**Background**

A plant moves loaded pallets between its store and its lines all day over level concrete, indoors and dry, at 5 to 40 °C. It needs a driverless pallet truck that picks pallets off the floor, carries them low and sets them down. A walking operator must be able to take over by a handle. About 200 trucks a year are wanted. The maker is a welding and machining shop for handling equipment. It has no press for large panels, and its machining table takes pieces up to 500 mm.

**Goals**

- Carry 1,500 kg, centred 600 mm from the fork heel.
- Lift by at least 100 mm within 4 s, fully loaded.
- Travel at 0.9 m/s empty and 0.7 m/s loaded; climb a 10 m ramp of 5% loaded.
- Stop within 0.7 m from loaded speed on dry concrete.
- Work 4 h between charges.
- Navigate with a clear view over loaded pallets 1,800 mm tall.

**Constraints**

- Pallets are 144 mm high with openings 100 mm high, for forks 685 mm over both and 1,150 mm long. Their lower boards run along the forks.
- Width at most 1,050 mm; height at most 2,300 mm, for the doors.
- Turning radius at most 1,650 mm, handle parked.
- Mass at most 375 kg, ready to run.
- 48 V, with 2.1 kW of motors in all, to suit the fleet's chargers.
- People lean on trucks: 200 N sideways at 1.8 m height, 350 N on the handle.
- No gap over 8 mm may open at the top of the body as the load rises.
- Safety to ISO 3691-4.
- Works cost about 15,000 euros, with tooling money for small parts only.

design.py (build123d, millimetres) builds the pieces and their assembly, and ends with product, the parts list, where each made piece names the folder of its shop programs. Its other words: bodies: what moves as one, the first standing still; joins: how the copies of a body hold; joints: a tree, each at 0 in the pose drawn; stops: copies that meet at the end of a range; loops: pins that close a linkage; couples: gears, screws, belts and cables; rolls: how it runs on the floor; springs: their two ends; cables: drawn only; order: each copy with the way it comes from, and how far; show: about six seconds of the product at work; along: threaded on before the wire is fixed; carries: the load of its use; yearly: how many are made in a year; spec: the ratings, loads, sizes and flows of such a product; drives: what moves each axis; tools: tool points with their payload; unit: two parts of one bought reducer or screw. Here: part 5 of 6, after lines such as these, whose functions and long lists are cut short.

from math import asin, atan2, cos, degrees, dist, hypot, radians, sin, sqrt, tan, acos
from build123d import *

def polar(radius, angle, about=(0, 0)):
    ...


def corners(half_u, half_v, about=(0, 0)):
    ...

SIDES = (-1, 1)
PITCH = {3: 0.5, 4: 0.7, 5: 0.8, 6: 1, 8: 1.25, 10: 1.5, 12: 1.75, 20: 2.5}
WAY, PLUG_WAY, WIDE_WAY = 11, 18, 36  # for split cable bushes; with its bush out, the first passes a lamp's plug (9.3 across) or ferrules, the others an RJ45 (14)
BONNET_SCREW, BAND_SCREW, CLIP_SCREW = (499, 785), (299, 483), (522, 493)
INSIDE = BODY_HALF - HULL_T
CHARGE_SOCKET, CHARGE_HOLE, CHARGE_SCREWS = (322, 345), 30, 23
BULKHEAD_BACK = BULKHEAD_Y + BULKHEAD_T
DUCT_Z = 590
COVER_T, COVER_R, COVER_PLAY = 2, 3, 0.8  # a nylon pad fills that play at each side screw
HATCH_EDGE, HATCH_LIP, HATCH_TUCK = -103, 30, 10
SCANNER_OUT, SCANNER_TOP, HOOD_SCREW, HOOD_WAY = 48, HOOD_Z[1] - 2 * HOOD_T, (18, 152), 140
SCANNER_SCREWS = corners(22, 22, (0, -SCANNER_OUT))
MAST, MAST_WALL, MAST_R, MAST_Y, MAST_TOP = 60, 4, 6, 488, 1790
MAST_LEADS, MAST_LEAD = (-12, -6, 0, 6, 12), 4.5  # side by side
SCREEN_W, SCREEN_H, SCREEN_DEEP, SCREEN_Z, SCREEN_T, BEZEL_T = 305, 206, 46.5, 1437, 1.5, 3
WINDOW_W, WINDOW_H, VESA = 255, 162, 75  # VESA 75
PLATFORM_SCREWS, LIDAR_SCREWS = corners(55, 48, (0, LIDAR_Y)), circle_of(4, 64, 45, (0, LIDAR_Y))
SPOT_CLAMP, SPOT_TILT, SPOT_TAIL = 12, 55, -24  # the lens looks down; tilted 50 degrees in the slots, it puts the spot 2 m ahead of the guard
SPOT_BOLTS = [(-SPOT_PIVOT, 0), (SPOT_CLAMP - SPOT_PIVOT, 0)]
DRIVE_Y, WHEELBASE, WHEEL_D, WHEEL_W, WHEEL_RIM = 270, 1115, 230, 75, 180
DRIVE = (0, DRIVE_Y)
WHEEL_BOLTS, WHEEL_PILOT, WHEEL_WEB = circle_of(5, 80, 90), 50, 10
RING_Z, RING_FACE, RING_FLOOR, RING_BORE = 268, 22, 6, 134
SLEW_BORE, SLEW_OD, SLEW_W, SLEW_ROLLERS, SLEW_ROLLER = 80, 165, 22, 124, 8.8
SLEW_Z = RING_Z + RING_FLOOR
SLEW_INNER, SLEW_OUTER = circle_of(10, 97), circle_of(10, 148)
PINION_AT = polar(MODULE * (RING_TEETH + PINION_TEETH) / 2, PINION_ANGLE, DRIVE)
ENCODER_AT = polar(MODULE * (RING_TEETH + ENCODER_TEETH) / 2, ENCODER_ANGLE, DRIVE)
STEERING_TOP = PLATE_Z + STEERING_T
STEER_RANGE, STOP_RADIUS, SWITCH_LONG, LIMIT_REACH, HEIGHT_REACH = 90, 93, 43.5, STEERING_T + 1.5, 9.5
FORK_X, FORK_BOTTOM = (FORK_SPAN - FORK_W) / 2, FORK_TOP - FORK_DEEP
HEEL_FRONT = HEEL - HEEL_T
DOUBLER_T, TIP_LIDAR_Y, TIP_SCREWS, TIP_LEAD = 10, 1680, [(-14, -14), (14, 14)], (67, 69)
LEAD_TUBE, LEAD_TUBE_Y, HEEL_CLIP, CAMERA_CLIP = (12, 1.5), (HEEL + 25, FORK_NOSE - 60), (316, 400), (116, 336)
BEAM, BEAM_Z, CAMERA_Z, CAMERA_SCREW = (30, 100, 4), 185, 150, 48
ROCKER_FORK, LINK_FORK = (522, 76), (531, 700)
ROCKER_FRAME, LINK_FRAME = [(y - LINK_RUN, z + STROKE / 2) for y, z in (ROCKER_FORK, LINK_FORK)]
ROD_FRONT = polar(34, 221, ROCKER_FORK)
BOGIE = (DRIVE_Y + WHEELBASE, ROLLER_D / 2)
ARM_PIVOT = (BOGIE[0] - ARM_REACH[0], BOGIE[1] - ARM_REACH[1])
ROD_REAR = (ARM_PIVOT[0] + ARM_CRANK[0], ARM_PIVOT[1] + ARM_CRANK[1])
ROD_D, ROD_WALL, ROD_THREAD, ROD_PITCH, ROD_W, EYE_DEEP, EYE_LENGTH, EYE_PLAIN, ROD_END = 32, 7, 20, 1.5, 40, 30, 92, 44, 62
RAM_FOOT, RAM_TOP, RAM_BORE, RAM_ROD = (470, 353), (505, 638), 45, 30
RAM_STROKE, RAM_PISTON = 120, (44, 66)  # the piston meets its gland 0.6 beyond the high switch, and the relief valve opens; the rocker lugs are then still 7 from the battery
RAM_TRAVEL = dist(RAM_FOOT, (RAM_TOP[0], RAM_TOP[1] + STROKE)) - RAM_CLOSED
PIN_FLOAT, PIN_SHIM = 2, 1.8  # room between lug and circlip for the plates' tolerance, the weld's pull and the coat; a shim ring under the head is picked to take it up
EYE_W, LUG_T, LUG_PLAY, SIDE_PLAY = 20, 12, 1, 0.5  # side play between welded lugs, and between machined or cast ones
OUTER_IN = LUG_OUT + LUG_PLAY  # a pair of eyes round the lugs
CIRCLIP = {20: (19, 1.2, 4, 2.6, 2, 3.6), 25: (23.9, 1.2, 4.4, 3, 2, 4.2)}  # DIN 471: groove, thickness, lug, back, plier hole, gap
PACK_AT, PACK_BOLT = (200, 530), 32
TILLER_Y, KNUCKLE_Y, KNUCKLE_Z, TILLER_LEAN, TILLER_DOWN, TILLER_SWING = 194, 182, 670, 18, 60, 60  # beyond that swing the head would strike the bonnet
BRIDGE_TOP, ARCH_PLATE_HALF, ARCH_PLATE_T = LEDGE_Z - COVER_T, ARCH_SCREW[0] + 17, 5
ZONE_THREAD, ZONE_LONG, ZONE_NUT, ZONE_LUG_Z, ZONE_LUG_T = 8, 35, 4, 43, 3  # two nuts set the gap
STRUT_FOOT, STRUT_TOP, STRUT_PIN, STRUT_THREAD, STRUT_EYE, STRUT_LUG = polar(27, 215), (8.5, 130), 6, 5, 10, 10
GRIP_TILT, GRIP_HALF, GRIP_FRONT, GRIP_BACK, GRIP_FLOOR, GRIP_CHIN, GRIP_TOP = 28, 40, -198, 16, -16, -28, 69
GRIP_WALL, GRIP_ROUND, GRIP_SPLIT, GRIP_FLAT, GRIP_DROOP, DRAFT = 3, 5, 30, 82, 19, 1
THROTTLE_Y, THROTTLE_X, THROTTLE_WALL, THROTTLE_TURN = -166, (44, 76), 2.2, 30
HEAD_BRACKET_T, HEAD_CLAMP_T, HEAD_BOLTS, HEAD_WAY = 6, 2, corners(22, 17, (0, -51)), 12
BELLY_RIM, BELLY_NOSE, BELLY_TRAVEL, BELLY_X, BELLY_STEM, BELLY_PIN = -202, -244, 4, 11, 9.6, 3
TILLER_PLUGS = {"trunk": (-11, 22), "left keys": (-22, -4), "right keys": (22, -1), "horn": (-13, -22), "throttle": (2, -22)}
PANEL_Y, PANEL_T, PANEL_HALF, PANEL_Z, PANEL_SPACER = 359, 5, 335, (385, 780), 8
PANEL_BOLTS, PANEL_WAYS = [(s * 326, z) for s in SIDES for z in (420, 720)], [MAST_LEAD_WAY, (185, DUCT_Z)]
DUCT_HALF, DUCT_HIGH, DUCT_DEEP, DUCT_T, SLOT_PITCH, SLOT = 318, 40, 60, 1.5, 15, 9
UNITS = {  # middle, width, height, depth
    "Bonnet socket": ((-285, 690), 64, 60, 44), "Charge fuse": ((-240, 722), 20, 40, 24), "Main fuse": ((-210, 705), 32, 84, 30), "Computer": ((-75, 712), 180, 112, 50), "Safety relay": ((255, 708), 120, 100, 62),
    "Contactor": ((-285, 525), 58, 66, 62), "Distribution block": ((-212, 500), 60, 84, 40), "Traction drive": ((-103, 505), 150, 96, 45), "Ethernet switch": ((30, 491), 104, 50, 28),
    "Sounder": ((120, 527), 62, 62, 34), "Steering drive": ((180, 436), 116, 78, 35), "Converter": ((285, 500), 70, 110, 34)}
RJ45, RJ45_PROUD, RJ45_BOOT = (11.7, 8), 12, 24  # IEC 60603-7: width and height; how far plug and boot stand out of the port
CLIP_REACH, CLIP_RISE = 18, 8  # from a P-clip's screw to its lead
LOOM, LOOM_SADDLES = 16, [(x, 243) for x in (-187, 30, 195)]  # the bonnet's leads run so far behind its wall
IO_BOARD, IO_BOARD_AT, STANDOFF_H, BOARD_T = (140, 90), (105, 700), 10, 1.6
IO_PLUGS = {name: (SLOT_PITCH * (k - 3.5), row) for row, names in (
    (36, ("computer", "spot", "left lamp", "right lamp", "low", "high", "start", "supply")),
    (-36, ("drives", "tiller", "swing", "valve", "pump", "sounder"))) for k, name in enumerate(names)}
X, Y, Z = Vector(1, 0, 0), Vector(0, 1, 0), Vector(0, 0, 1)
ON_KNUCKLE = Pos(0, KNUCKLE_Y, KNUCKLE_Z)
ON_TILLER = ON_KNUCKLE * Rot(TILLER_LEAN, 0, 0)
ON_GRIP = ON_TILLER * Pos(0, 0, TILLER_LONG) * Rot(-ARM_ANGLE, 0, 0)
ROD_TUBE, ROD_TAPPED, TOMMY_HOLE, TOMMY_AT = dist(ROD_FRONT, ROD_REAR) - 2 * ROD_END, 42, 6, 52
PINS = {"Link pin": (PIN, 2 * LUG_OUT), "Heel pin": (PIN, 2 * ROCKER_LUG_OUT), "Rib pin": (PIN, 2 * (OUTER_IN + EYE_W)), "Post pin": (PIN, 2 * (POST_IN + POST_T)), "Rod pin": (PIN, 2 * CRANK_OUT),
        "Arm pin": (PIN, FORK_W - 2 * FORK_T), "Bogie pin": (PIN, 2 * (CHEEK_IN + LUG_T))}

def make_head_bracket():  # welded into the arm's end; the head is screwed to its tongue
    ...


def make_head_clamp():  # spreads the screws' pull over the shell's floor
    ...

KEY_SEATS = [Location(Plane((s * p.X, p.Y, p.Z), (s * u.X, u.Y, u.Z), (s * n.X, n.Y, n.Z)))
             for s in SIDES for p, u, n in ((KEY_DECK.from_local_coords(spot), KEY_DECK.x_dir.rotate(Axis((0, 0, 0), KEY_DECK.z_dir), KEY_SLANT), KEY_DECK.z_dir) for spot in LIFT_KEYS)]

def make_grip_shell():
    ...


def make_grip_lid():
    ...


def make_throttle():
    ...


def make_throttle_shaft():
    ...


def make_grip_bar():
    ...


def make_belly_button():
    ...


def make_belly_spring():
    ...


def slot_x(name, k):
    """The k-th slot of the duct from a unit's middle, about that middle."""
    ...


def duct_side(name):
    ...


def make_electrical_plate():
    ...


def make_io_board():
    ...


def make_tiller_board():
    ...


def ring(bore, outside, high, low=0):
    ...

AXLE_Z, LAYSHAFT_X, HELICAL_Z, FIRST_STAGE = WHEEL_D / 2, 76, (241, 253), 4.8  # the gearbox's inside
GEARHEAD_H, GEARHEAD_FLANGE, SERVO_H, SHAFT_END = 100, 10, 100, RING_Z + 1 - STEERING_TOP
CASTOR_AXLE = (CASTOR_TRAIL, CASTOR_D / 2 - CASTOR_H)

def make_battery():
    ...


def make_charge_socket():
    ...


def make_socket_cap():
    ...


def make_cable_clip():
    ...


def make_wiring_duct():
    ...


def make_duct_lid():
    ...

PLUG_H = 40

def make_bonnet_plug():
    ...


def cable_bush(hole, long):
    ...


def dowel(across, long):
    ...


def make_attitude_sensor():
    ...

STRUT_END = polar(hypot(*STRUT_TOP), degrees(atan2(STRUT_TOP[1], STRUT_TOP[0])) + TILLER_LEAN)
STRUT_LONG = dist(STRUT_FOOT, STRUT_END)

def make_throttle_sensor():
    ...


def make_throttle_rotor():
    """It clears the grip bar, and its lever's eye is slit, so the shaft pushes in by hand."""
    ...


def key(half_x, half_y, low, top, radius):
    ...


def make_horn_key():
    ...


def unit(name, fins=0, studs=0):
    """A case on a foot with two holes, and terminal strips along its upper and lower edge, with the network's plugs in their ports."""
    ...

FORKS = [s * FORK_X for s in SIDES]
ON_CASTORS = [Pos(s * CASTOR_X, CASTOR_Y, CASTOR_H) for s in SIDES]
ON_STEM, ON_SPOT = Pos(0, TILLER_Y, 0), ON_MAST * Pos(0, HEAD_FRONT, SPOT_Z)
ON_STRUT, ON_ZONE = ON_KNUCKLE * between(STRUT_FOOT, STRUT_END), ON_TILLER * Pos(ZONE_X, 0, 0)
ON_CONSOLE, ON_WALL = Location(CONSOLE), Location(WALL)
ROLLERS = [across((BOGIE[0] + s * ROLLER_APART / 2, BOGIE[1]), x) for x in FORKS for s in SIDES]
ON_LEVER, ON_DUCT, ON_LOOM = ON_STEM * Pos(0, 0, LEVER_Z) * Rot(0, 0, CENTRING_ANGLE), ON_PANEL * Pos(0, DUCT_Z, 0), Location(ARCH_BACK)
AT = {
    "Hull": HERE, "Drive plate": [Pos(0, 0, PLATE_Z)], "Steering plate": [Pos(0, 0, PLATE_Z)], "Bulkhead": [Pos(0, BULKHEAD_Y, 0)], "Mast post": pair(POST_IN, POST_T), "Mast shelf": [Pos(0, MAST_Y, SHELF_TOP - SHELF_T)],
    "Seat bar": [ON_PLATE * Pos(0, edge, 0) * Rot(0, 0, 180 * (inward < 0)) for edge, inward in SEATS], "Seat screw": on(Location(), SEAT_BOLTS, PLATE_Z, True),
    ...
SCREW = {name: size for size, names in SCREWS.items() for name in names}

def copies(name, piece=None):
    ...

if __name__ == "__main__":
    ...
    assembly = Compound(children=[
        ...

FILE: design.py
        *copies("Hinge screw"),  # Hinge screw
        *copies("Head bracket", make_head_bracket()),  # Head bracket
        *copies("Grip shell", make_grip_shell()),  # Grip shell
        *copies("Grip lid", make_grip_lid()),  # Grip lid
        *copies("Belly button", make_belly_button()),  # Belly button
        *copies("Throttle sensor", make_throttle_sensor()),  # Throttle sensor
        *copies("Head clamp", make_head_clamp()),  # Head clamp
        *copies("Head screw"),  # Head screw
        *copies("Head bush", cable_bush(PLUG_WAY, HEAD_BRACKET_T)),  # Head bush
        *copies("Throttle", make_throttle()),  # Throttle
        *copies("Throttle shaft", make_throttle_shaft()),  # Throttle shaft
        *copies("Throttle rotor", make_throttle_rotor()),  # Throttle rotor
        *copies("Grip bar", make_grip_bar()),  # Grip bar
        *copies("Belly spring", make_belly_spring()),  # Belly spring
        *copies("Belly pin", dowel(BELLY_PIN + 0.07, 32)),  # Belly pin
        *copies("Horn key", make_horn_key()),  # Horn key
        *copies("Lift key", key(8, 15, 0, 5, 4)),  # Lift key
        *copies("Lid screw"),  # Lid screw
        *copies("Tiller board", make_tiller_board()),  # Tiller board
        *copies("Grip screw"),  # Grip screw
        *copies("Electrical plate", make_electrical_plate()),  # Electrical plate
        *copies("Plate spacer", ring(6.4, 14, PANEL_SPACER)),  # Plate spacer
        *copies("Plate screw"),  # Plate screw
        *copies("Computer", unit("Computer", fins=17)),  # Computer
        *copies("Ethernet switch", unit("Ethernet switch")),  # Ethernet switch
        *copies("Safety relay", unit("Safety relay")),  # Safety relay
        *copies("Converter", unit("Converter", fins=7)),  # Converter
        *copies("Main fuse", unit("Main fuse", studs=2)),  # Main fuse
        *copies("Charge fuse", unit("Charge fuse")),  # Charge fuse
        *copies("Contactor", unit("Contactor", studs=2)),  # Contactor
        *copies("Distribution block", unit("Distribution block", studs=4)),  # Distribution block
        *copies("Traction drive", unit("Traction drive", fins=13)),  # Traction drive
        *copies("Steering drive", unit("Steering drive", fins=10)),  # Steering drive
        *copies("Sounder", unit("Sounder")),  # Sounder
        *copies("Bonnet socket", unit("Bonnet socket")),  # Bonnet socket
        *copies("Bonnet plug", make_bonnet_plug()),  # Bonnet plug
        *copies("Unit screw"),  # Unit screw
        *copies("Wiring duct", make_wiring_duct()),  # Wiring duct
        *copies("Duct lid", make_duct_lid()),  # Duct lid
        *copies("Duct screw"),  # Duct screw
        *copies("Harness clip", make_cable_clip()),  # Harness clip
        *copies("Harness screw"),  # Harness screw
        *copies("Way bush", cable_bush(WIDE_WAY, 8)),  # Way bush
        *copies("Lead bush", cable_bush(PLUG_WAY, 8)),  # Lead bush
        *copies("IO board", make_io_board()),  # IO board
        *copies("Board standoff", ring(3, 4.2, STANDOFF_H)),  # Board standoff
        *copies("Board screw"),  # Board screw
        *copies("Battery", make_battery()),  # Battery
        *copies("Charge socket", make_charge_socket()),  # Charge socket
        *copies("Socket cap", make_socket_cap()),  # Socket cap
        *copies("Socket screw"),  # Socket screw
        *copies("Attitude sensor", make_attitude_sensor()),  # Attitude sensor
        *copies("Attitude screw"),  # Attitude screw
    ])


# ---------------------------------------------------------------- product
def every(*names):
    return [f"{name}-{k + 1}" for name in names for k in range(len(AT[name]))]


def share(k, of, *names):
    """Of each piece's copies, the k-th of so many equal shares: 0 of 2 is the left side."""
    return [copy for name in names for copy in every(name)[k * len(AT[name]) // of:(k + 1) * len(AT[name]) // of]]


def with_keepers(name):
    return name + " shim", name, name + " clip"


def place(copy):
    name, _, number = copy.rpartition("-")
    return AT[name][int(number) - 1]


def xyz(vector):
    return [round(v, 4) + 0.0 for v in Vector(vector)]


def point(at, *spot):
    return xyz((at * Pos(*spot)).position)


def way(at, *direction):
    return xyz((at * Pos(*direction)).position - at.position)


def put(names, direction=None, travel=0):
    names = [c for n in names for c in (every(n) if n in AT else [n])]
    return {"put": names, **({"from": xyz(direction), "travel": travel} if travel else {})}


def along(names, travel=40, sign=1):
    """Steps for pieces that go in along their own z, one step for each direction."""
    steps = {}
    for copy in put(names)["put"]:
        steps.setdefault(tuple(way(place(copy), 0, 0, sign)), []).append(copy)
    return [put(some, direction, travel) for direction, some in steps.items()]


def group(name, steps, direction, travel):
    return [{"group": name, "steps": steps}, put(["@" + name], direction, travel)]


def joined(kind, firsts, seconds):
    """Joins each copy of the longer list to its share of the shorter."""
    a, b = put(firsts)["put"], put(seconds)["put"]
    count = max(len(a), len(b))
    return [[a[k * len(a) // count], b[k * len(b) // count], kind] for k in range(count)]


def tapped(d, spots, start, end, plane=Plane.XY, male=False, pitch=None):
    return [{"male": male, "d": d, "pitch": pitch or PITCH[d], "from": xyz(plane.from_local_coords((*s, start))), "to": xyz(plane.from_local_coords((*s, end)))} for s in spots]


def made(material, finish, *names):
    return {name: {"folder": name.lower().replace(" ", "_"), "material": material, "finish": finish} for name in names}


def bought(title, **parts):
    """A unit as sold; each part is (material, finish, grams) or with its threads as well."""
    return {name.replace("_", " "): {"bought": title, **dict(zip(("material", "finish", "grams", "threads"), part))} for name, part in parts.items()}


def hinge(name, base, at, axis, **more):
    return {"name": name, "type": "hinge", "on": base, "moves": name, "at": xyz(at), "axis": xyz(axis), **more}


S235, S355, DC01, ALUMINIUM = "mild steel S235", "structural steel S355", "steel DC01", "aluminium 5052-H32"
DARK, BLACK, SILVER, NYLON = "#2b2c2e paint", "#1c1c1d paint", "#c4c5c7 paint", "#232325 plastic"
RED, YELLOW, CENTRE = "#d42432 plastic", "#e3ad1b plastic", [(0, 0)]
NECK, NECK_NUT = tapped(22, CENTRE, -12, 0, male=True, pitch=1.5), tapped(22, CENTRE, -COVER_T, -13, pitch=1.5)
HANDS = list(enumerate(("left", "right")))

PIECES = {
    **made(S235, DARK, "Hull", "Drive plate", "Steering plate", "Seat bar", "Bulkhead", "Mast post", "Mast shelf", "Ram lug", "Rocker hanger", "Hanger boss", "Castor stool", "Battery band", "Console bracket", "Tiller bridge",
           "Arch plate", "Spring lug", "Centring lever", "Fork nose", "Lead tube", "Heel rim", "Scanner bracket"), **made(DC01, DARK, "Heel apron"), **made(S235, "blackened steel", "Link spacer"),
    **made(S355, DARK, "Fork", "Heel wall", "Heel beam", "Fork doubler", "Heel pad", "Heel rib", "Rocker lug", "Rocker plate", "Rocker tube", "Upper link", "Push rod", "Bogie plate"),
    **made(DC01, SILVER, "Ledge band", "Ledge top", "Bonnet", "Hatch", "Hatch tongue", "Switch panel", "Bonnet cheek"), **made("galvanised steel DX51D", "zinc steel", "Front gear guard", "Rear gear guard"),
    **made(S235, BLACK, "Guard tube", "Guard strip", "Mast", "Mast foot", "Mast cheek", "Mast wing", "Tiller bar", "Strut foot", "Strut lug", "Zone lug"), **made(S355, BLACK, "Guard plate", "Tiller arm", "Head bracket"),
    **made(DC01, BLACK, "Screen case", "Head front", "Head back", "Head side left", "Head side right", "Spot bracket", "Tiller cover", "Tiller shroud", "Rear shroud", "Hinge cover", "Head clamp"),
    **made(ALUMINIUM, BLACK, "Screen bezel", "Lidar platform"), **made(ALUMINIUM, "aluminium", "Electrical plate"), **made("aluminium 6061-T6", "aluminium", "Tiller housing"),
    **made("cast steel", BLACK, "Tiller knuckle"), **made("alloy steel 42CrMo4", BLACK, "Roller arm"),
    **made("steel C45", "blackened steel", "Ring gear", "Steering pinion", "Bearing spacer", "Tiller stem", "Roller axle", "Tiller pin"),
    **made("alloy steel 42CrMo4", "blackened steel", "Rod eye", "Left hand rod eye", *PINS),
    **made("acetal (POM)", "white plastic", "Encoder gear"), **made("stainless steel 304", "stainless steel", "Throttle shaft", "Grip bar", "Belly spring"),
    **made("PA6-GF30", NYLON, "Grip shell", "Grip lid"), **made("ABS", NYLON, "Scanner hood"), **made("PA6", YELLOW, "Throttle"), **made("ABS", RED, "Belly button"),
    **made("FR4", "green", "IO board", "Tiller board"),
    **{name: {"bought": size, "finish": "blackened steel"} for name, size in SCREW.items()},
    "Clinch nut": {"bought": "CLINCH M4"}, "Hood nut": {"bought": "CLINCH M4"}, "Clip nut": {"bought": "ISO4032 M4"}, "Antenna nut": {"bought": "ISO4032 M6"}, "Rod nut": {"bought": "ISO4035 M20x1.5"},
    **{name: {"bought": "ISO4026 M4x8"} for name in ("Set screw", "Lever screw", "Jack screw")},
    "Mast nut": {"bought": "ISO4032 M8"}, "Guard shim": {"bought": "ISO7089 M6"}, "Pack washer": {"bought": "ISO7089 M8"}, "Cover pad": {"bought": "NYLON M4"},
    **bought("large or penny washer ISO7093 M6, 18 x 1.6, zinc steel", Guard_washer=("steel", "zinc steel", 2.8)),
    **bought("thin nut M20 x 1.5 left-hand, ISO 8675", Left_hand_rod_nut=("steel", "zinc steel", 36, tapped(ROD_THREAD, CENTRE, 0, 10, pitch=ROD_PITCH))),
    "Hatch magnet": {"bought": "MAGNET 8x10"}, "Board standoff": {"bought": "STANDOFF M3x10"},
    **bought("hardened dowel pin 10 m6 x 40, steel, ISO 8734", Swing_stop=("hardened steel, 60 HRC", "ground steel", 24.66)),
    **bought("hardened dowel pin 8 m6 x 100, steel, ISO 8734", Pitch_stop=("hardened steel, 60 HRC", "ground steel", 39.5)), **bought("grooved pin 3 x 32, steel, ISO 8740", Belly_pin=("steel", "zinc steel", 1.8)),
    **bought("shoulder screw 6 x 10, M5, ISO 7379, 12.9", **dict.fromkeys(("Strut_screw", "Spring_post"), ("alloy steel 12.9", "blackened steel", 5.9, tapped(STRUT_THREAD, CENTRE, -2.4, -9.5, male=True)))),
    **bought("extension spring with loops 2 x 16, free length 105, 1.7 N/mm", Centring_spring=("spring steel", "zinc steel", 40)),
    **{f"{name} bearing {part} ring": {"bought": "BEARING " + size} for name, size in (("Roller", "6204"), ("Tiller", "6005")) for part in ("inner", "outer")},
    **{name + " bush": {"bought": f"wrapped composite bush {size}", "material": "mild steel strip with sintered bronze and PTFE lining", "finish": "tin-plated steel", "grams": grams}
       for names, size, grams in ((("Lug", "Link", "Arm"), "20 x 23 x 20", 15), (("Bogie",), "20 x 23 x 8", 6), (("Hanger", "Rod"), "20 x 23 x 40", 30), (("Tiller",), "12 x 14 x 12", 4)) for name in names},
    **{name + " shim": {"bought": f"precision shim ring 20 x 25 x {PIN_SHIM}", "material": "steel", "finish": "steel", "grams": 2.5} for name in PINS},
    **{name + " clip": {"bought": "shaft circlip DIN 471 {0} x {2:g}, groove {1:g} x {3:g}".format(shaft, *CIRCLIP[shaft][:2], CIRCLIP[shaft][1] + 0.1), "material": "spring steel", "finish": "blackened spring steel",
                        "grams": {20: 1.308, 25: 1.838}[shaft]}
       for name, (shaft, _) in {**PINS, "Stem": (25, 0)}.items()},
    **bought("bolted crossed roller bearing 80 x 165 x 22, static 50.9 kN", Slewing_outer_ring=("bearing steel", "ground steel", 1479), Slewing_inner_ring=("bearing steel", "ground steel", 1121, tapped(5, SLEW_INNER, SLEW_W, 0))),

    **bought("helical-bevel wheel gearbox 36:1, 250 N m, oil filled, with a curved-tooth input coupling", Gearbox_housing=("cast iron", "grey paint", 9500, tapped(5, SLEW_OUTER, RING_Z, RING_Z - 11)), Gearbox_input=("steel", "steel", 230),
             Gearbox_layshaft=("steel", "steel", 1100), Gearbox_output=("steel", "steel", 2500, tapped(10, WHEEL_BOLTS, 0, -11))),
    **bought("drive wheel 230 x 75, polyurethane cast on iron, pilot 50, five holes on 80, 900 kg", Wheel_hub=("cast iron", "grey paint", 4400), Drive_tyre=("polyurethane", "#3a3a3c rubber", 1400)),
    **bought("load roller 82 x 96, polyurethane cast on steel, for two 6204 bearings, 600 kg", Roller_core=("steel", "steel", 1610), Roller_tyre=("polyurethane", "#3a3a3c rubber", 185)),
    **bought("AC servo motor 48 V 0.9 kW 3000 rpm, with 24 V spring brake 5 N m and two-channel magnetic encoder", Traction_stator=("aluminium", "black paint", 4200), Traction_rotor=("steel", "steel", 1900),
             Traction_brake=("steel", "zinc steel", 1400), Traction_encoder=("aluminium", "black plastic", 90)),
    **bought("servo motor 48 V 0.4 kW 1.27 N m with encoder and planetary gearbox 35:1, frame 90, 150 N m, 3.3 kN radial", Steering_gearhead=("steel", "steel", 2600), Gearhead_shaft=("steel", "steel", 900),
             Steering_stator=("aluminium", "black paint", 1000), Steering_rotor=("steel", "steel", 380)),
    **bought("two-channel absolute multiturn safety encoder 58 mm, PL d, square flange, CAN and SSI, 24 V", Steering_encoder=("aluminium", "aluminium", 290), Encoder_shaft=("steel", "steel", 35)),
    **bought("inductive proximity switch M12 x 1, 4 mm, 24 V, with lock nut", Limit_switch=("brass", "nickel", 28, tapped(12, CENTRE, -LIMIT_REACH, 0, male=True, pitch=1))),
    **bought("inductive proximity switch M12 x 1, 4 mm, flush, 24 V, with lock nut", Height_switch=("brass", "nickel", 28, tapped(12, CENTRE, -HEIGHT_REACH, 0, male=True, pitch=1))),
    **bought("spring-loaded swivel castor, top plate 100 x 85, 100 x 40 polyurethane, 250 kg, preload 40 kg", Castor_plate=("zinc steel", "zinc steel", 450), Castor_fork=("zinc steel", "zinc steel", 700),
             Castor_wheel=("polyurethane", "#3a3a3c rubber", 620)),
    **bought("single-acting hydraulic cylinder 45/30 x 120, eye ends for 20 mm pins, 180 bar, with full-load end stop and burst valve", Ram_barrel=("steel", "black paint", 2000), Ram_rod=("steel, hard chromed", "chrome", 1550)),
    **bought("hydraulic power pack 48 V 0.8 kW, 3.8 L/min, with start solenoid, 14 MPa relief, check and 24 V lowering valve",
             Pack_manifold=("aluminium", "aluminium", 2600, tapped(8, [(s * PACK_BOLT, 0) for s in SIDES], 0, -18, Plane.XZ)), Pack_motor=("steel", "black paint", 3900), Pack_tank=("steel", "black paint", 810)),
    **bought("LiFePO4 battery 48 V 60 Ah, with management board, protection and thermistors", Battery=("steel", "#27415f paint", 26000)),
    **bought("charging socket 58 V 15 A with two interlock contacts and a captive cap", Charge_socket=("pa6", "black plastic", 60, tapped(4, [(s * CHARGE_SCREWS, 0) for s in SIDES], 0, -8)),
             Socket_cap=("TPE", "black rubber", 4)),
    **bought("split nylon push-in cable bush 11 x 8", Cable_bush=("pa6", "black plastic", 0.5)), **bought("split nylon push-in cable bush 18 x 6", Head_bush=("pa6", "black plastic", 0.8)),
    **bought("split nylon push-in cable bush 18 x 8", Lead_bush=("pa6", "black plastic", 1)),
    **bought("split nylon push-in cable bush 36 x 8", Way_bush=("pa6", "black plastic", 2)), **bought("self-adhesive cable tie mount 28 x 28, with its tie", Loom_saddle=("pa6", "black plastic", 3)),
    **bought("split cable grip insert 44, for five leads", Shelf_grip=("TPE", "black rubber", 18)), **bought("end plug for square tube 60 x 4, with slit cable grips for four leads", Mast_grip=("TPE", "black rubber", 30)),
    **bought("slotted wiring duct 40 x 60 with snap-on lid", Wiring_duct=("PVC", "grey plastic", 110), Duct_lid=("PVC", "grey plastic", 60)),
    **bought("ribbed end plug for round tube 28 x 2", Tube_plug=("LDPE", "black plastic", 3)), **bought("ribbed blanking plug for a 26 hole, wall 4", Hull_plug=("LDPE", "black plastic", 1.5)),
    **bought("nylon P-clip 10", Cable_clip=("pa6", "black plastic", 1), Harness_clip=("pa6", "black plastic", 1)), **bought("three-axis attitude sensor, CAN, 24 V", Attitude_sensor=("aluminium", "black paint", 70)),
    **bought("single-line safety lidar 8 m, PL d, two OSSD outputs, 24 V 3 W", Corner_lidar=("aluminium", "black plastic", 230, tapped(3, SCANNER_SCREWS, SCANNER_TOP, SCANNER_TOP - 8))),
    **bought("compact single-line obstacle lidar 8 m, with field outputs, 24 V 2 W", Tip_lidar=("pa6", "black plastic", 55, tapped(3, TIP_SCREWS, 0, -8))),
    **bought("3D pallet camera 8 m, IP65, 24 V 5 W", Pallet_camera=("aluminium", "black paint", 190, tapped(4, [(s * CAMERA_SCREW, 0) for s in SIDES], 0, 9, Plane.XZ))),
    **bought("navigation lidar 60 m, 360 degrees, 24 V 9 W", Top_lidar=("aluminium", NYLON, 720, tapped(4, LIDAR_SCREWS, 0, 9)), Lidar_window=("PC", "#d8364a plastic", 40)),
    **bought("LED side lamp 24 V 2 W", Side_lamp=("PC", NYLON, 35)),
    **bought("LED floor spot lamp 24 V 6 W", Spot_lamp=("aluminium", BLACK, 260, [hole for s in SIDES for hole in tapped(5, SPOT_BOLTS, s * 22, s * 13, Plane.YZ)])),
    **bought("touch panel computer 24 V 12 W, VESA 75", Touch_panel=("glass", "#173f6b plastic", 1350, tapped(4, corners(VESA / 2, VESA / 2), SCREEN_T, SCREEN_T + 10))),
    **bought("hexagon standoff M3 x 45", Screen_post=("brass", "nickel", 9, [*tapped(3, CENTRE, 0, 11), *tapped(3, CENTRE, SCREEN_DEEP - SCREEN_T, SCREEN_DEEP - SCREEN_T - 11)])),
    **bought("aluminium spacer 6.4 x 14 x 8", Plate_spacer=("aluminium", "aluminium", 3)), **bought("whip antenna 2.4 and 5 GHz, M6 stud", Antenna=("TPE", "black plastic", 9, tapped(6, CENTRE, -10, 0, male=True))),
    **bought("emergency stop button 22 mm, 56 mm head, twist release, 2 NC", Stop_button=("pa6", "#b81c2a plastic", 30, NECK), Stop_contacts=("pa6", "grey plastic", 32, NECK_NUT)),
    **bought("mushroom battery isolator 22 mm, 48 V 80 A", Isolator_knob=("pa6", "#b81c2a plastic", 30, NECK), Isolator_contacts=("pa6", "grey plastic", 240, NECK_NUT)),
    **bought("mushroom push button 22 mm, 2 NO", Start_button=("pa6", "#3f8a3f plastic", 22, NECK), Start_contacts=("pa6", "grey plastic", 22, NECK_NUT)),
    **bought("lit latching selector button 22 mm, manual or automatic, 1 NO and 1 NC, 24 V", Mode_selector=("pa6", "#3c4046 plastic", 14, NECK), Mode_lens=("PC", "#1fb4dc plastic", 1), Mode_contacts=("pa6", "grey plastic", 22, NECK_NUT)),
    **bought("bellows boot 95 x 56, collar 76", Boot=("rubber NBR", "black rubber", 60)),
    **bought("hollow-shaft magnetic angle sensor, bore 25, two opposed tracks 2 to 10 V, 24 V", Tiller_sensor=("aluminium", "black plastic", 90), Tiller_sensor_ring=("steel", "steel", 50)),
    **bought("gas spring with eyes 6/15, stroke 40, length 145, 400 N", Strut_tube=(S235, "black paint", 45), Strut_rod=("steel C35", "chrome", 22)),
    **bought("two-channel inductive safety sensor M8 x 1, flush, 1.5 mm, 24 V", Zone_sensor=("stainless steel", "stainless steel", 12, tapped(ZONE_THREAD, CENTRE, 0, ZONE_LONG - 5, male=True, pitch=1))),
    **bought("thin nut M8 x 1, ISO 8675", Zone_nut=("steel", "zinc steel", 3, tapped(ZONE_THREAD, CENTRE, 0, ZONE_NUT, pitch=1))),
    **bought("hollow-shaft Hall throttle sensor 5 V, spring centred, two opposed tracks 0.5 to 4.5 V, with 24 V direction switches and two-channel inductive belly switch, 1.5 mm", Throttle_sensor=("pa6", "black plastic", 22), Throttle_rotor=("acetal", "white plastic", 2)),
    **bought("sealed self-adhesive key switch 16 x 30", Lift_key=("PC", YELLOW, 6)), **bought("sealed self-adhesive key switch 68 x 24", Horn_key=("PC", YELLOW, 14)),
    **bought("fanless navigation computer 24 V 30 W, with radio", Computer=("aluminium", "grey paint", 1200)), **bought("Ethernet switch, 5 ports, with power feed, 24 V", Ethernet_switch=("steel", "#27415f paint", 260)),
    **bought("configurable safety relay 24 V, PL e, with mode inputs, speed and angle monitors and Ethernet", Safety_relay=("pa6", YELLOW, 640)), **bought("DC converter 48 to 24 V, 200 W", Converter=("aluminium", "aluminium", 420)),
    **bought("fuse holder with 80 A fuse, 58 V", Main_fuse=("pa6", "black plastic", 110)), **bought("two-pole feed-through fuse holder with 15 A fuse, 58 V", Charge_fuse=("pa6", "black plastic", 25)),
    **bought("contactor 48 V 100 A, coil 24 V, with mirror contact, precharge resistor and 10 A auxiliary fuse", Contactor=("pa6", "black plastic", 430)),
    **bought("two-pole distribution block 100 A, with branch fuses of 50, 20 and 40 A", Distribution_block=("pa6", "black plastic", 120)), **bought("servo drive 48 V, 25 A, 60 A peak, 24 V logic, two-channel safe torque off", Traction_drive=("aluminium", "black paint", 780)),
    **bought("servo drive 48 V, 12 A, 30 A peak, 24 V logic and encoder feed, two-channel safe torque off", Steering_drive=("aluminium", "black paint", 400)), **bought("warning sounder 24 V 4 W", Sounder=("ABS", "black plastic", 110)),
    **bought("latching modular connector, 2 x 100 A, 16 signal and 2 coaxial contacts", Bonnet_socket=("pa6", "grey plastic", 130), Bonnet_plug=("pa6", "grey plastic", 120))}

PIECES["Rod eye"]["threads"] = PIECES["Left hand rod eye"]["threads"] = tapped(ROD_THREAD, CENTRE, EYE_LENGTH, EYE_PLAIN, male=True, pitch=ROD_PITCH)
PIECES["Push rod"]["threads"] = [*tapped(ROD_THREAD, CENTRE, 0, ROD_TAPPED, pitch=ROD_PITCH), *tapped(ROD_THREAD, CENTRE, ROD_TUBE, ROD_TUBE - ROD_TAPPED, pitch=ROD_PITCH)]

BODIES = {
    "frame": ["Hull-1"],
    "steering": [*every("Ring gear", "Slewing outer ring", "Ring screw", "Gearbox housing"), "Steering stop-1"], "traction": every("Gearbox output", "Wheel hub", "Drive tyre", "Wheel screw"),
    "layshaft": every("Gearbox layshaft"), "traction rotor": every("Gearbox input", "Traction rotor"), "pinion": [*every("Steering pinion", "Gearhead shaft"), "Set screw-1"],
    "steering rotor": every("Steering rotor"), "encoder": [*every("Encoder gear", "Encoder shaft"), "Set screw-2"], "ram": every("Ram barrel"), "lift": every("Ram rod"),
    "rocker": [*every("Rocker plate", "Rocker tube", *with_keepers("Heel pin")), *(f"{name}-{k}" for name in with_keepers("Rod pin") for k in (1, 3, 5, 6))],
    "forks": [*every("Fork", "Fork nose", "Fork doubler", "Heel wall", "Heel rim", "Heel apron", "Heel beam", "Heel pad", "Heel rib", "Rocker lug", "Lug bush", "Tip lidar", "Tip screw", "Pallet camera", "Camera screw", *with_keepers("Arm pin")),
              *every("Lead tube", "Clip screw", *with_keepers("Rib pin")), *every("Cable clip")[2:], *every("Clip nut")[2:], *share(1, 2, *with_keepers("Link pin")), "Cable bush-3", "Cable bush-4"],
    "tiller swing": [*every("Tiller stem", "Stem clip", "Tiller bearing inner ring", "Tiller sensor ring", "Tiller knuckle", "Knuckle screw", "Pitch stop", "Tiller bush", "Strut foot", "Swing stop"),
                     *every("Centring lever", "Lever screw", "Hinge cover", "Hinge screw"), "Strut screw-1", "Spring post-1"],
    "tiller pitch": [*every("Tiller arm", "Tiller shroud", "Tiller cover", "Tiller bar", "Tiller pin", "Cover screw", "Strut lug", "Zone lug", "Zone sensor", "Zone nut", "Head bracket", "Head bush", "Head clamp", "Head screw", "Grip shell", "Grip lid",
                            "Rear shroud", "Grip bar", "Throttle sensor", "Belly spring", "Horn key", "Lift key", "Lid screw", "Tiller board", "Grip screw"), "Strut screw-2"],
    "strut": every("Strut rod"), "strut stroke": every("Strut tube"), "throttle": every("Throttle", "Throttle shaft", "Throttle rotor"), "belly button": every("Belly button", "Belly pin"),
    "spot tilt": every("Spot lamp", "Spot pivot")}
JOINTS = [
    hinge("steering", "frame", (*DRIVE, SLEW_Z), Z, range=[-STEER_RANGE, STEER_RANGE]), hinge("traction", "steering", (0, DRIVE_Y, AXLE_Z), X), hinge("layshaft", "steering", (LAYSHAFT_X, DRIVE_Y, HELICAL_Z[0]), Z),
    hinge("traction rotor", "frame", (*DRIVE, STEERING_TOP), Z), hinge("pinion", "frame", (*PINION_AT, STEERING_TOP), Z), hinge("steering rotor", "frame", (*PINION_AT, STEERING_TOP + GEARHEAD_H), Z),
    hinge("encoder", "frame", (*ENCODER_AT, STEERING_TOP), Z), hinge("ram", "frame", (0, *RAM_FOOT), X),
    {"name": "lift", "type": "slide", "on": "ram", "moves": "lift", "at": [0, *RAM_TOP], "axis": way(place("Ram rod-1"), 0, 0, 1), "range": [0, RAM_STROKE]},
    hinge("rocker", "frame", (-FORK_X, *ROCKER_FRAME), X), hinge("forks", "rocker", (-FORK_X, *ROCKER_FORK), X),
    hinge("tiller swing", "frame", (0, TILLER_Y, BRIDGE_TOP), Z, range=[-TILLER_SWING, TILLER_SWING]),  # its spring centres it; it steers the wheel by wire: 60 degrees here are 90 there
    hinge("tiller pitch", "tiller swing", ON_KNUCKLE.position, X, range=[0, TILLER_DOWN]),  # the gas spring pushes it up to its stop
    hinge("spot tilt", "frame", point(ON_SPOT, 0, *SPOT_BOLTS[0]), -X, range=[0, SPOT_TILT], holds_by=["Spot pivot-2", "Spot bracket-1"]),  # aimed once, and its screws thread-locked
    hinge("strut", "tiller swing", ON_STRUT.position, X),
    {"name": "strut stroke", "type": "slide", "on": "strut", "moves": "strut stroke", "at": point(ON_STRUT, 0, 0, STRUT_LONG - 80), "axis": way(ON_STRUT, 0, 0, 1), "range": [-37, 3]},
    hinge("throttle", "tiller pitch", point(ON_GRIP, 0, THROTTLE_Y, GRIP_SPLIT), X, range=[-THROTTLE_TURN, THROTTLE_TURN], holds_by="hand"),  # a spring inside its sensor centres it
    {"name": "belly button", "type": "slide", "on": "tiller pitch", "moves": "belly button", "at": point(ON_GRIP, -BELLY_X, GRIP_FRONT, GRIP_SPLIT), "axis": way(ON_GRIP, 0, 1, 0), "range": [0, BELLY_TRAVEL]}]
LOOPS = [{"between": ["lift", "forks"], "at": [0, *RAM_TOP], "axis": [1, 0, 0]}, {"between": ["strut stroke", "tiller pitch"], "at": point(ON_KNUCKLE, 0, *STRUT_END), "axis": [1, 0, 0]}]
WHEELS = [["traction", "Drive tyre-1"]]
for k, hand in HANDS:
    x, link_x = FORKS[k], SIDES[k] * (OUTER_IN + EYE_W / 2)
    BODIES |= {
        f"{hand} link": share(k, 2, "Upper link", "Link bush"), f"{hand} rod": share(k, 2, "Push rod", "Rod eye", "Left hand rod eye", "Rod nut", "Left hand rod nut", "Rod bush"),
        f"{hand} arm": [*share(k, 2, "Roller arm", "Arm bush", *with_keepers("Bogie pin")), *share(2 * k + 1, 6, *with_keepers("Rod pin"))], f"{hand} bogie": share(k, 2, "Bogie plate", "Bogie bush", "Roller axle", "Roller bearing inner ring"),
        f"{hand} castor": share(k, 2, "Castor fork"), f"{hand} castor wheel": share(k, 2, "Castor wheel")}
    JOINTS += [
        hinge(f"{hand} link", "frame", (link_x, *LINK_FRAME), X), hinge(f"{hand} rod", "rocker", (x, *ROD_FRONT), X), hinge(f"{hand} arm", "forks", (x, *ARM_PIVOT), X),
        # The floor keeps a bogie level, and it also rocks some degrees beyond these ends
        hinge(f"{hand} bogie", f"{hand} arm", (x, *BOGIE), X, range=[0, 53], after={"lift": round(RAM_TRAVEL, 3)}, holds_by="load"), hinge(f"{hand} castor", "frame", ON_CASTORS[k].position, Z),
        hinge(f"{hand} castor wheel", f"{hand} castor", point(ON_CASTORS[k], 0, *CASTOR_AXLE), X)]
    LOOPS += [{"between": [f"{hand} link", "forks"], "at": [link_x, *LINK_FORK], "axis": [1, 0, 0]}, {"between": [f"{hand} rod", f"{hand} arm"], "at": [x, *ROD_REAR], "axis": [1, 0, 0]}]
    WHEELS.append([f"{hand} castor wheel", f"Castor wheel-{k + 1}"])
    for j, end in enumerate(("front", "rear")):
        name = f"{hand} {end} roller"
        BODIES[name] = share(2 * k + j, 4, "Roller core", "Roller tyre", "Roller bearing outer ring")
        JOINTS.append(hinge(name, f"{hand} bogie", ROLLERS[2 * k + j].position, X))
        WHEELS.append([name, f"Roller tyre-{2 * k + j + 1}"])

WELDS = [("Drive plate", "Hull"), ("Seat bar", "Drive plate"), ("Seat bar-2", "Bulkhead"), ("Bulkhead", "Drive plate"), ("Bulkhead", "Hull"), ("Mast post", "Bulkhead"), ("Mast post", "Drive plate"), ("Mast shelf", "Mast post"), ("Ram lug", "Drive plate"), ("Ram lug", "Bulkhead"),
         ("Rocker hanger", "Drive plate"), ("Hanger boss", "Rocker hanger"), ("Castor stool", "Drive plate"), ("Battery band", "Bulkhead"), ("Console bracket", "Bulkhead"), ("Ledge band", "Ledge top"), ("Bonnet cheek", "Bonnet"), ("Switch panel", "Bonnet"), ("Hatch tongue", "Hatch"),
         ("Guard tube", "Guard plate"), ("Guard plate", "Guard strip"), ("Mast", "Mast foot"), ("Mast cheek", "Mast"), ("Mast wing", "Mast foot"), ("Mast wing", "Mast cheek"),
         *((side, wall) for side in ("Head side left", "Head side right") for wall in ("Head front", "Head back")),
         ("Fork", "Heel wall"), ("Fork nose", "Fork"), ("Fork doubler", "Fork"), ("Lead tube", "Fork"), ("Heel rim", "Heel wall"), ("Heel apron", "Heel rim"), ("Fork doubler", "Heel wall"),
         ("Heel beam", "Heel wall"), ("Heel rib", "Heel wall"), ("Heel rib", "Heel beam"),
         ("Heel beam", "Rocker lug-2"), ("Heel beam", "Rocker lug-3"), ("Rocker lug", "Heel wall"), ("Heel pad", "Heel wall"), ("Heel pad", "Rocker lug"), ("Rocker plate", "Rocker tube"),
         ("Arch plate", "Tiller bridge"), ("Spring lug", "Tiller bridge"), ("Strut foot", "Tiller knuckle"), ("Strut lug", "Tiller arm"), ("Tiller bar", "Tiller arm"), ("Head bracket", "Tiller arm"),
         ("Tiller shroud", "Tiller arm"), ("Rear shroud", "Tiller arm"), ("Zone lug", "Tiller arm")]  # MAG fillets; TIG on covers, ground flush
# Plugs and cable bushes hold by ribs, and the traction motor's shaft is a keyed push fit in the gearbox
PRESSED = [("Hanger bush", "Hanger boss"), ("Lug bush", "Rocker lug"), ("Link bush", "Upper link"), ("Arm bush", "Roller arm"), ("Bogie bush", "Bogie plate"), ("Tiller bush", "Tiller knuckle"),
           ("Rod bush-1", "Rod eye-1"), ("Rod bush-2", "Left hand rod eye-1"), ("Rod bush-3", "Rod eye-2"), ("Rod bush-4", "Left hand rod eye-2"),
           ("Roller bearing inner ring", "Roller axle"), ("Roller bearing outer ring", "Roller core"), ("Tiller bearing inner ring", "Tiller stem"), ("Tiller bearing outer ring", "Tiller housing"),
           ("Swing stop", "Tiller stem"), ("Pitch stop", "Tiller knuckle"), ("Tiller pin", "Tiller arm"),
           ("Hood nut", "Scanner bracket"), ("Head bush", "Head bracket"), ("Belly pin", "Belly button"), ("Board standoff", "Electrical plate"), ("Clinch nut-1", "Ledge band"), ("Clinch nut-2", "Ledge band"),
           ("Clinch nut-3", "Bonnet cheek-1"), ("Clinch nut-4", "Bonnet cheek-2"), ("Traction rotor", "Gearbox input"), ("Throttle", "Throttle shaft"), ("Throttle rotor", "Throttle shaft"),
           ("Tube plug", "Guard tube"), ("Hull plug", "Hull"), ("Cable bush-1", "Hull"), ("Cable bush-2", "Hull"), ("Cable bush-3", "Heel wall"), ("Cable bush-4", "Heel wall"), ("Cable bush-5", "Head front"),
           *((f"Cable bush-{k}", "Bulkhead") for k in (6, 7)), *((f"Cable bush-{k}", "Drive plate") for k in (8, 9)), *((copy, "Bulkhead") for copy in ("Way bush-1", "Lead bush-1", "Lead bush-2")),
           *((f"Way bush-{k}", "Electrical plate") for k in (2, 3)), ("Lead bush-3", "Mast"), ("Shelf grip", "Mast shelf"), ("Mast grip", "Mast")]
JOINS = [*(j for a, b in WELDS for j in joined("weld", [a], [b])), *(j for a, b in PRESSED for j in joined("press", [a], [b])),
         *(j for k, _ in HANDS for axle in share(k, 2, "Roller axle") for j in joined("press", [axle], share(k, 2, "Bogie plate"))),
         *(j for name in PINS for j in joined("snap", [name + " clip"], [name])), *joined("snap", ["Stem clip"], ["Tiller stem"]),
         *joined("glue", every("Cover pad")[:2], ["Ledge band"]), *joined("glue", every("Cover pad")[2:], ["Bonnet cheek"]), *joined("glue", ["Loom saddle"], ["Bonnet"]),
         *joined("glue", ["Tiller sensor ring"], ["Tiller stem"]), *joined("glue", ["Hatch magnet"], ["Mast shelf"]), *joined("magnet", ["Hatch"], ["Hatch magnet"]), *joined("rests", ["Battery"], ["Drive plate"]),
         *joined("glue", ["Lift key", "Horn key"], ["Grip lid"])]


def pinned(name, *numbers):
    """Each pin goes in through its shim, and takes its circlip on the other side."""
    return [step for k in numbers for step in (*along([f"{name} shim-{k}"], 6), *along([f"{name}-{k}"], PINS[name][1] + 9), *along([f"{name} clip-{k}"], 6))]


def roller(n):
    rings = lambda j: share(2 * n + j, 8, "Roller bearing inner ring", "Roller bearing outer ring")
    return [put(share(n, 4, "Roller core", "Roller tyre")), *along(rings(0), 20), put(share(n, 4, "Roller axle"), X, 120), *along(rings(1), 35)]


def running_gear(k, hand):
    plates, eyes = share(k, 2, "Bogie plate"), [share(k, 2, name + " eye", name + " nut") for name in ("Rod", "Left hand rod")]
    bogie = [put(plates[:1]), *(step for j in (0, 1) for step in group(f"roller {2 * k + j + 1}", roller(2 * k + j), X, 30)), put(plates[1:], X, 30), *along(share(k, 2, "Bogie bush"), 15)]
    rod = [put(share(k, 2, "Push rod"))]
    for (eye, lock), eye_bush in zip(eyes, share(k, 2, "Rod bush")):
        rod += group(eye.lower(), [put([eye]), *along([eye_bush], 50), *along([lock], 50)], way(place(eye), 0, 0, -1), 45)
    return group(f"{hand} running gear", [put(share(k, 2, "Roller arm")), *along(share(k, 2, "Arm bush"), 30), *group(f"{hand} bogie", bogie, -Z, 90), *pinned("Bogie pin", k + 1),
                                          *group(f"{hand} rod", rod, -Y, 60), *pinned("Rod pin", 2 * k + 2)], -Z, 110)


GRIP_UP, ARM_UP, ARM_FRONT = way(ON_GRIP, 0, 0, 1), way(ON_TILLER, 0, 0, 1), way(ON_TILLER, 0, -1, 0)
BUTTONS = [step for k in (1, 2) for step in (*along([f"Stop button-{k}"]), *along([f"Stop contacts-{k}"], 20, -1))]
for parts in (["Isolator knob", "Isolator contacts"], ["Start button", "Start contacts"], ["Mode selector", "Mode lens", "Mode contacts"]):
    BUTTONS += [*along(parts[:-1]), *along(parts[-1:], 20, -1)]
TILLER_ORDER = [
    put(["Tiller housing"]), *(put(share(k, 2, "Tiller bearing inner ring", "Tiller bearing outer ring"), Z * SIDES[k], 20) for k in (0, 1)),
    *group("bridge", [put(["Tiller bridge"]), put(["Arch plate"], Y, 20), put(["Spring lug"], X, 30)], Z, 300),
    *along(["Housing screw"]), put(["Tiller stem"], Z, 110), put(["Swing stop"], Z, 80), put(["Stem clip"], -Z, 40), put(["Tiller sensor", "Tiller sensor ring"], -Z, 40), *along(["Sensor screw"]),
    put(["Centring lever"], -Z, 20), *along(["Lever screw"], 15), put(["Centring spring"], -Z, 30), *along(["Spring post"], 30),
    *group("ledge", [put(["Ledge band"]), put(["Ledge top"], Z, 20), *along(["Clinch nut-1", "Clinch nut-2", "Cover pad-1", "Cover pad-2"], 10)], Z, 260), *along(["Ledge screw", "Arch screw"]),
    put(["Boot"], Z, 70), *group("knuckle", [put(["Tiller knuckle"]), put(["Strut foot"], Z, 80)], Z, 20), *along(["Knuckle screw"], 100), *along(["Strut tube", "Strut rod"], 80), *along(["Strut screw-1"], 70),
    {"group": "tiller arm", "steps": [put(["Tiller arm"]), put(["Strut lug", "Zone lug"], ARM_FRONT, 60), put(["Tiller bar"], ARM_FRONT, 20), put(["Tiller shroud"], ARM_FRONT, 30), put(["Rear shroud"], -Vector(ARM_FRONT), 30),
                                      put(["Head bracket"], ARM_UP, 20), {"put": every("Head bush"), "path": [[-30 * v for v in ARM_UP], [60 * v for v in ARM_FRONT]]},
                                      *along(["Zone sensor"], 100, -1), *along(["Zone nut"], 35)]},
    {"put": ["@tiller arm"], "path": [way(ON_TILLER, 0, 0, 13), way(place("Strut rod-1"), 0, 0, 190)]},
    put(["Tiller pin", "Pitch stop"], X, 120), *along(["Tiller bush"], 20), *along(["Strut screw-2"], 60), put(["Hinge cover"], Y, 30), *along(["Hinge screw"], 15),
    put(["Grip shell"], GRIP_UP, 40), *along(["Head clamp"], 70), *along(["Head screw"], 70), put(["Tiller board"], GRIP_UP, 70),
    *group("throttle", [put(["Throttle sensor", "Throttle rotor"]), put(["Throttle shaft"], X, 120), *along(["Throttle"], 50), put(["Grip bar"], X, 190)], GRIP_UP, 70), *along(["Grip screw"], 70),
    *group("belly button", [put(["Belly button"]), *along(["Belly spring"], 70), put(["Belly pin"], X, 40)], GRIP_UP, 70),
    *group("grip lid", [put(["Grip lid"]), *along(["Lift key", "Horn key"], 20)], GRIP_UP, 60), *along(["Lid screw"], 90), put(["Tiller cover"], ARM_FRONT, 15), *along(["Cover screw"], 20)]
ORDER = [
    # drive frame
    put(["Drive plate"]), put(["Seat bar"], Z, 30), put(["Castor stool", "Rocker hanger"], -Z, 60), *along(["Hanger boss"]), put(["Bulkhead"], Z, 60),
    put(["Ram lug"], Y, 150), put(["Mast post"], Y, 150), put(["Mast shelf"], Z, 30), put(["Battery band"], Y, 60),
    put(["Console bracket"], -Y, 60), put(["Hull"], -Y, 480), *along(["Hanger bush"], 50), *along(["Hull plug"], 15), put(["Hatch magnet"], Z, 20), put(["Shelf grip"], -Z, 20),
    *group("guard", [put(["Guard strip"]), put(["Guard plate"], -Y, 60), put(["Guard tube"], -Z, 40), *along(["Tube plug"], 20)], -Y, 220),
    put(["Guard shim"], Z, 30), *along(["Guard washer"], 15), *along(["Guard screw"]),
    *(step for k, hand in HANDS for step in group(f"{hand} scanner", [put(share(k, 2, "Scanner bracket")), *along(share(k, 2, "Hood nut"), 10), put(share(k, 2, "Scanner hood"), -Z, 60), put(share(k, 2, "Corner lidar"), -Z, 90), *along(share(k, 2, "Scanner screw"))], Z, 60)),
    *along(["Hood screw", "Cable bush-1", "Cable bush-2", *every("Cable bush")[5:], "Way bush-1", "Lead bush-1", "Lead bush-2"], 15),
    *(put(share(k, 2, "Castor plate", "Castor fork", "Castor wheel"), -Z, 140) for k, _ in HANDS), *along(["Castor screw"]),
    {"put": every("Charge socket"), "path": [[20, 0, 0], [0, 0, 100], [0, -400, 0]]}, *along(["Socket screw", "Socket cap"]), *along(every("Cable clip")[:2], 20, -1), *along(share(2, 3, "Side screw")), *along(every("Clip nut")[:2], 15),
    put(["Attitude sensor"], Z, 40), *along(["Attitude screw"]), *along(every("Harness clip")[:3], 20, -1), *along(every("Harness screw")[:3], 15),
    # Steering and traction are built on their plate on the bench, and go up into the frame as one.
    *group("drive", [
        put(["Steering plate"]), put(["Steering gearhead", "Gearhead shaft", "Steering stator", "Steering rotor"], Z, 60), *along(["Gearhead screw"], 220), put(["Steering encoder", "Encoder shaft"], Z, 60), *along(["Encoder screw"]),
        put(["Steering pinion", "Encoder gear"], -Z, 40), *along(["Set screw"], 15), *along(["Steering stop-2", "Steering stop-3", "Limit switch"]),
        *group("drive unit", [put(["Gearbox housing", "Gearbox input", "Gearbox layshaft", "Gearbox output"]), put(["Wheel hub", "Drive tyre"], -X, 90), *along(["Wheel screw"]),
                              put(["Ring gear"], Z, 50), put(["Slewing inner ring", "Slewing outer ring"], Z, 50), *along(["Ring screw", "Steering stop-1"]), put(["Bearing spacer"], Z, 30)], -Z, 60),
        *along(["Slewing screw"]), put(["Traction stator", "Traction rotor", "Traction brake", "Traction encoder"], Z, 70), *along(["Motor screw"])], -Z, 520),
    {"put": every("Seat screw"), "path": [[0, 0, -40], [0, 20, 0], [0, 0, -290]]},
    *({"put": [copy], "path": [[0, 0, -2], [0, out, 0], [0, 0, -300]]} for copy, out in (("Front gear guard-1", -40), ("Rear gear guard-1", 160))), *along(["Gear guard screw"]),
    # hydraulics and electrics
    put(["Pack manifold", "Pack motor", "Pack tank"], Y, 200), *along(["Pack washer"], 15), *along(["Pack screw"]), put(["Ram barrel", "Ram rod"], Y, 120), *pinned("Link pin", 1), put(["Plate spacer"], -Y, 20),
    {"group": "electrics", "steps": [put(["Electrical plate"]), *along(["Board standoff"], 20, -1), *along(["IO board"]), *along(["Board screw"]), *along(list(UNITS)), *along(["Unit screw"]),
                                     *along(every("Way bush")[1:], 15), *along(["Wiring duct"], 70), *along(["Duct screw"], 70), *along(every("Harness clip")[3:], 20, -1), *along(every("Harness screw")[3:], 15)]},
    {"put": ["@electrics"], "path": [[0, -6, 0], [0, 0, 82], [0, -42, 0], [0, 0, 500]]}, *along(["Plate screw"]), *along(["Duct lid"], 15),
    # fork frame
    *group("fork frame", [
        put(["Heel wall"]), put(["Fork"], Y, 40), put(["Fork nose", "Fork doubler", "Lead tube"], -Z, 70), put(["Heel rim", "Rocker lug"], -Y, 60), put(["Heel beam"], -Y, 60), put(["Heel rib"], -Y, 60), *along(["Lug bush"], 25),
        put(["Heel pad", "Heel apron"], -Y, 60), *along(["Cable bush-3", "Cable bush-4"]), *along(every("Cable clip")[2:], 20, -1), *along(["Clip screw"]), *along(every("Clip nut")[2:], 15),
        put(["Tip lidar"], -Z, 60), *along(["Tip screw"]), put(["Pallet camera"], -Y, 40), *along(["Camera screw"]), *(step for k, hand in HANDS for step in running_gear(k, hand)), *pinned("Arm pin", 1, 2),
        *group("rocker", [put(["Rocker tube"]), put(["Rocker plate-2"], -X, 80), put(["Rocker plate-3"], X, 80), put(["Rocker plate-1"], -X, 40), put(["Rocker plate-4"], X, 40)], -Y, 120), *pinned("Heel pin", 1, 2), *pinned("Rod pin", 1, 3),
        *(step for k, hand in HANDS for step in group(f"{hand} link", [put(share(k, 2, "Upper link")), *along(share(k, 2, "Link bush"), 30)], X * SIDES[k], 40)), *pinned("Rib pin", 1)], Y, 260),
    *pinned("Rod pin", 5, 6), {"put": every("Link spacer"), "path": [[0, 0, 60], [0, -200, 0]]},
    *({"put": [copy], "path": [[out, 0, 0], [0, 0, 300]]} for copy, out in zip((*share(1, 2, *with_keepers("Link pin")), *every(*with_keepers("Post pin"))), (110, 160, -110, 130, 185, -80))),
    # mast
    *group("mast", [
        put(["Mast foot"]), put(["Mast"], Z, 40), put(["Mast cheek"], Z, 40), put(["Mast wing"], Z, 60), put(["Mast grip"], Z, 20), put(["Screen case"], -Y, 30), *along(["Case screw", "Lead bush-3"]), *along(["Screen post"], 60), *along(["Post screw"]),
        *along(["Touch panel"], 60), *along(["Panel screw"]), *along(["Screen bezel"]), *along(["Bezel screw"]),
        *group("sensor head", [put(["Head back"]), put(["Head side left"], -X, 30), put(["Head side right"], X, 30), put(["Head front"], -Y, 40), *along(["Side lamp"]), *along(["Lamp screw"]), put(["Spot bracket"], -Y, 30),
                               *along(["Spot screw", "Cable bush-5"]), put(["Spot lamp"], -Y, 40), *along(["Spot pivot"]),
                               *group("top lidar", [put(["Top lidar", "Lidar window"]), put(["Lidar platform"], -Z, 20), *along(["Lidar screw"])], Z, 30), *along(["Platform screw"])], Z, 50), *along(["Collar screw", "Jack screw"])], Z, 40),
    put(every("Mast nut")[::2], -Y, 40), put(every("Mast nut")[1::2], Y, 40), *along(["Mast screw"]), {"put": every("Height switch"), "path": [[90, 0, 0], [0, 0, 200]]},
    {"group": "tiller unit", "steps": TILLER_ORDER}, {"put": ["@tiller unit"], "path": [[0, 0, 40], [0, -15, 0], [0, 0, 30], [0, -400, 0]]}, *along(["Bridge screw"], 600), *along(share(0, 3, "Side screw")),
    # The battery lifts out through the hatch, and a hand then reaches the plug that all the bonnet's leads end in. With that pulled, four screws free the bonnet.
    {"group": "bonnet", "steps": [put(["Bonnet"]), *along(["Switch panel"], 20, -1), put(["Bonnet cheek-1"], -X, 20), put(["Bonnet cheek-2"], X, 20), *along(["Clinch nut-3", "Clinch nut-4", "Cover pad-3", "Cover pad-4"], 10),
                                  *along(["Loom saddle"], 10), *BUTTONS, *along(["Antenna"]), *along(["Antenna nut"], 15)]},
    {"put": ["@bonnet"], "path": [[0, 0, 360], [0, -90, 0], [800, 0, 0]]}, *along(["Console screw", *share(1, 3, "Side screw")]),
    {"put": every("Bonnet plug"), "path": [[0, 0, 30], [50, 0, 0], [0, 0, 30], [0, 30, 20], [0, 80, 0], [0, 0, 200]]}, put(["Battery"], Z, 600),
    {"group": "hatch", "steps": [put(["Hatch"]), *along(["Hatch tongue"], 10, -1)]}, {"put": ["@hatch"], "path": [way(ON_CONSOLE, 0, HATCH_TUCK + 6, 0), [0, 0, 60]]}]


def cable(d, finish, *runs, bend=0):
    """A lead in straight runs with round bends. A body's name carries the corners after it; the frame carries the first."""
    body, spots = "frame", []
    for item in runs:
        body, spots = (item, spots) if isinstance(item, str) else (body, [*spots, (body, Vector(item))])
    kept = [now for was, now, on in zip(spots, spots[1:], spots[2:]) if (now[1] - was[1]).get_angle(on[1] - now[1]) > 1 or not was[0] == now[0] == on[0]]
    spots = [spots[0], *kept, spots[-1]]
    ways = [(b - a).normalized() for (_, a), (_, b) in zip(spots, spots[1:])]
    through = [(*spots[0], ways[0])]
    for (body, corner), a, b in zip(spots[1:], ways, ways[1:]):
        reach = (bend or 3.4 * d) * tan(radians(a.get_angle(b)) / 2)
        through += [(body, corner - a * reach, a), (body, corner + b * reach, b)]
    through.append((*spots[-1], ways[-1]))
    through = [now for now, on in zip(through, through[1:]) if (on[1] - now[1]).length > 1] + through[-1:]
    return {"d": d, "finish": finish, "through": [[body, xyz(spot), xyz(heading)] for body, spot, heading in through]}


def top(name, x, out=0, side=1):
    """A terminal on a unit's upper edge, so far from the edge's middle."""
    (u, z), _, high, deep = UNITS[name]
    return u + x, PANEL_Y - deep / 2 - out, z + side * high / 2


def bottom(name, x, out=0):
    return top(name, x, out, -1)


def terminal(name, k, out=0):
    """On the edge of a unit that faces the duct, in line with the k-th slot from its middle."""
    return [top(name, slot_x(name, k), out, duct_side(name))]


def port(name, k):
    """From the duct's side straight into the boot of a network plug."""
    (x, y, z), = terminal(name, k)
    return [(x, y, z + duct_side(name) * (RJ45_BOOT + lead_in)) for lead_in in (6, 0)]


def relay(k, row):
    """One of the safety relay's three rows of plug-in terminals; row 1 is the front one."""
    return terminal("Safety relay", k, 14 * row)


def io_plug(name):
    """From the duct's side into a socket of the IO board; the upper row's leads pass in front of the lower row's."""
    x, y = IO_PLUGS[name]
    return spots("IO board-1", (x, y, 38 if y > 0 else 20), (x, y, BOARD_T))


def spots(copy, *local):
    return [point(place(copy), *spot) for spot in local]


def tiller_plug(name, rise, aside=0):
    x, y = TILLER_PLUGS[name]
    return spots("Tiller board-1", (x + aside, y, rise), (x + aside, y, BOARD_T))


def key_lead(k):
    """From a lift key through the hollow wing."""
    (x, y, z), s, outer = KEY_SEATS[k].position, SIDES[k // 2], k % 2
    return ["tiller pitch", *spots("Grip shell-1", (x, y, z), (x, y, 20 - 8 * outer), (s * 20, y - 4, 20 - 8 * outer)), *tiller_plug(HANDS[k // 2][1] + " keys", 24 - 8 * outer, s * (3 * outer - 1.5))]

def tiller_lead(k, *above):
    """The k-th of three leads down the arm and the stem, and round the bearing housing to the duct."""
    (u, v), slot = polar(3, 120 * k), (k + 1.5) * SLOT_PITCH
    return ["tiller pitch", *above, *spots("Tiller arm-1", (16 + u, v - 3, 44)), "tiller swing", (14 + u, 170 + v, 668), (u, TILLER_Y + v, 636),
            "frame", (u, TILLER_Y + v, 440 - u), (58 + u, TILLER_Y + v, 440 - u), (58 + u, TILLER_Y + v, 520 + v), (slot, 305, 520 + v)]


def head_lead(k, *inside):
    """From inside the tiller head through its bush."""
    u, v = polar(3, 120 * k)
    return tiller_lead(k, *inside, *spots("Grip shell-1", (HEAD_WAY + u, -40, 24 + v)), *spots("Tiller arm-1", (HEAD_WAY + u, v, 222), (HEAD_WAY + u, v, 165), (16 + u, v - 3, 120)))


def swing_lead(s):
    """One track of the tiller's angle sensor."""
    return [*spots("Tiller sensor-1", (*polar(34, 90 - 8 * s), -10)), (s * SLOT_PITCH / 2, 305, 500)]


def mast_lead(k, *above):
    """From the far end down the mast through its grips, and between the posts to the bulkhead's way."""
    x = MAST_LEADS[k]
    return [*above, (x, MAST_Y, 940), (x, MAST_Y, 850), (x, 440, 810), (x, 440, DUCT_Z), (x, 410, DUCT_Z)]


def pack_lead(u, v, *behind):
    """Along the bulkhead's back into the plate's right way."""
    return [*behind, (PANEL_WAYS[1][0] + u, BULKHEAD_BACK + 9, DUCT_Z + v)]


def bonnet_lead(d, finish, k, place_in_loom, turn_at, *switch):
    """From the k-th outlet of the bonnet's plug through the saddles on its wall."""
    (x, y, z), (u, v) = top("Bonnet socket", 24 - 8 * k, 19), place_in_loom
    _, *lane = point(ON_LOOM, 0, LOOM_SADDLES[0][1] + v, -LOOM - u)
    return cable(d, finish, (x, y, z + PLUG_H), (x, *lane), (turn_at, *lane), *switch)


def heel_loop(s, apart, low):
    """Up through the heel wall's clip and over into the side wall's; the loop takes up the lift."""
    side, heel, crest = (s * (INSIDE - 8), CLIP_SCREW[0] - 18 + apart), (s * (HEEL_CLIP[0] + 18 + apart), HEEL_FRONT - 8), 640 - 3 * apart
    return [(*heel, low), (*heel, HEEL_CLIP[1] + 24), "frame", (*heel, crest), (*side, crest), (*side, CLIP_SCREW[1] - 24)]


def fork_way(hole, apart, rise_at):
    """From the side wall's clip through the bulkhead."""
    x, z = hole
    return [((INSIDE - 8) * (1 if x > 0 else -1), CLIP_SCREW[0] - CLIP_REACH + apart, z), (x, 420, z), (x, rise_at, z)]
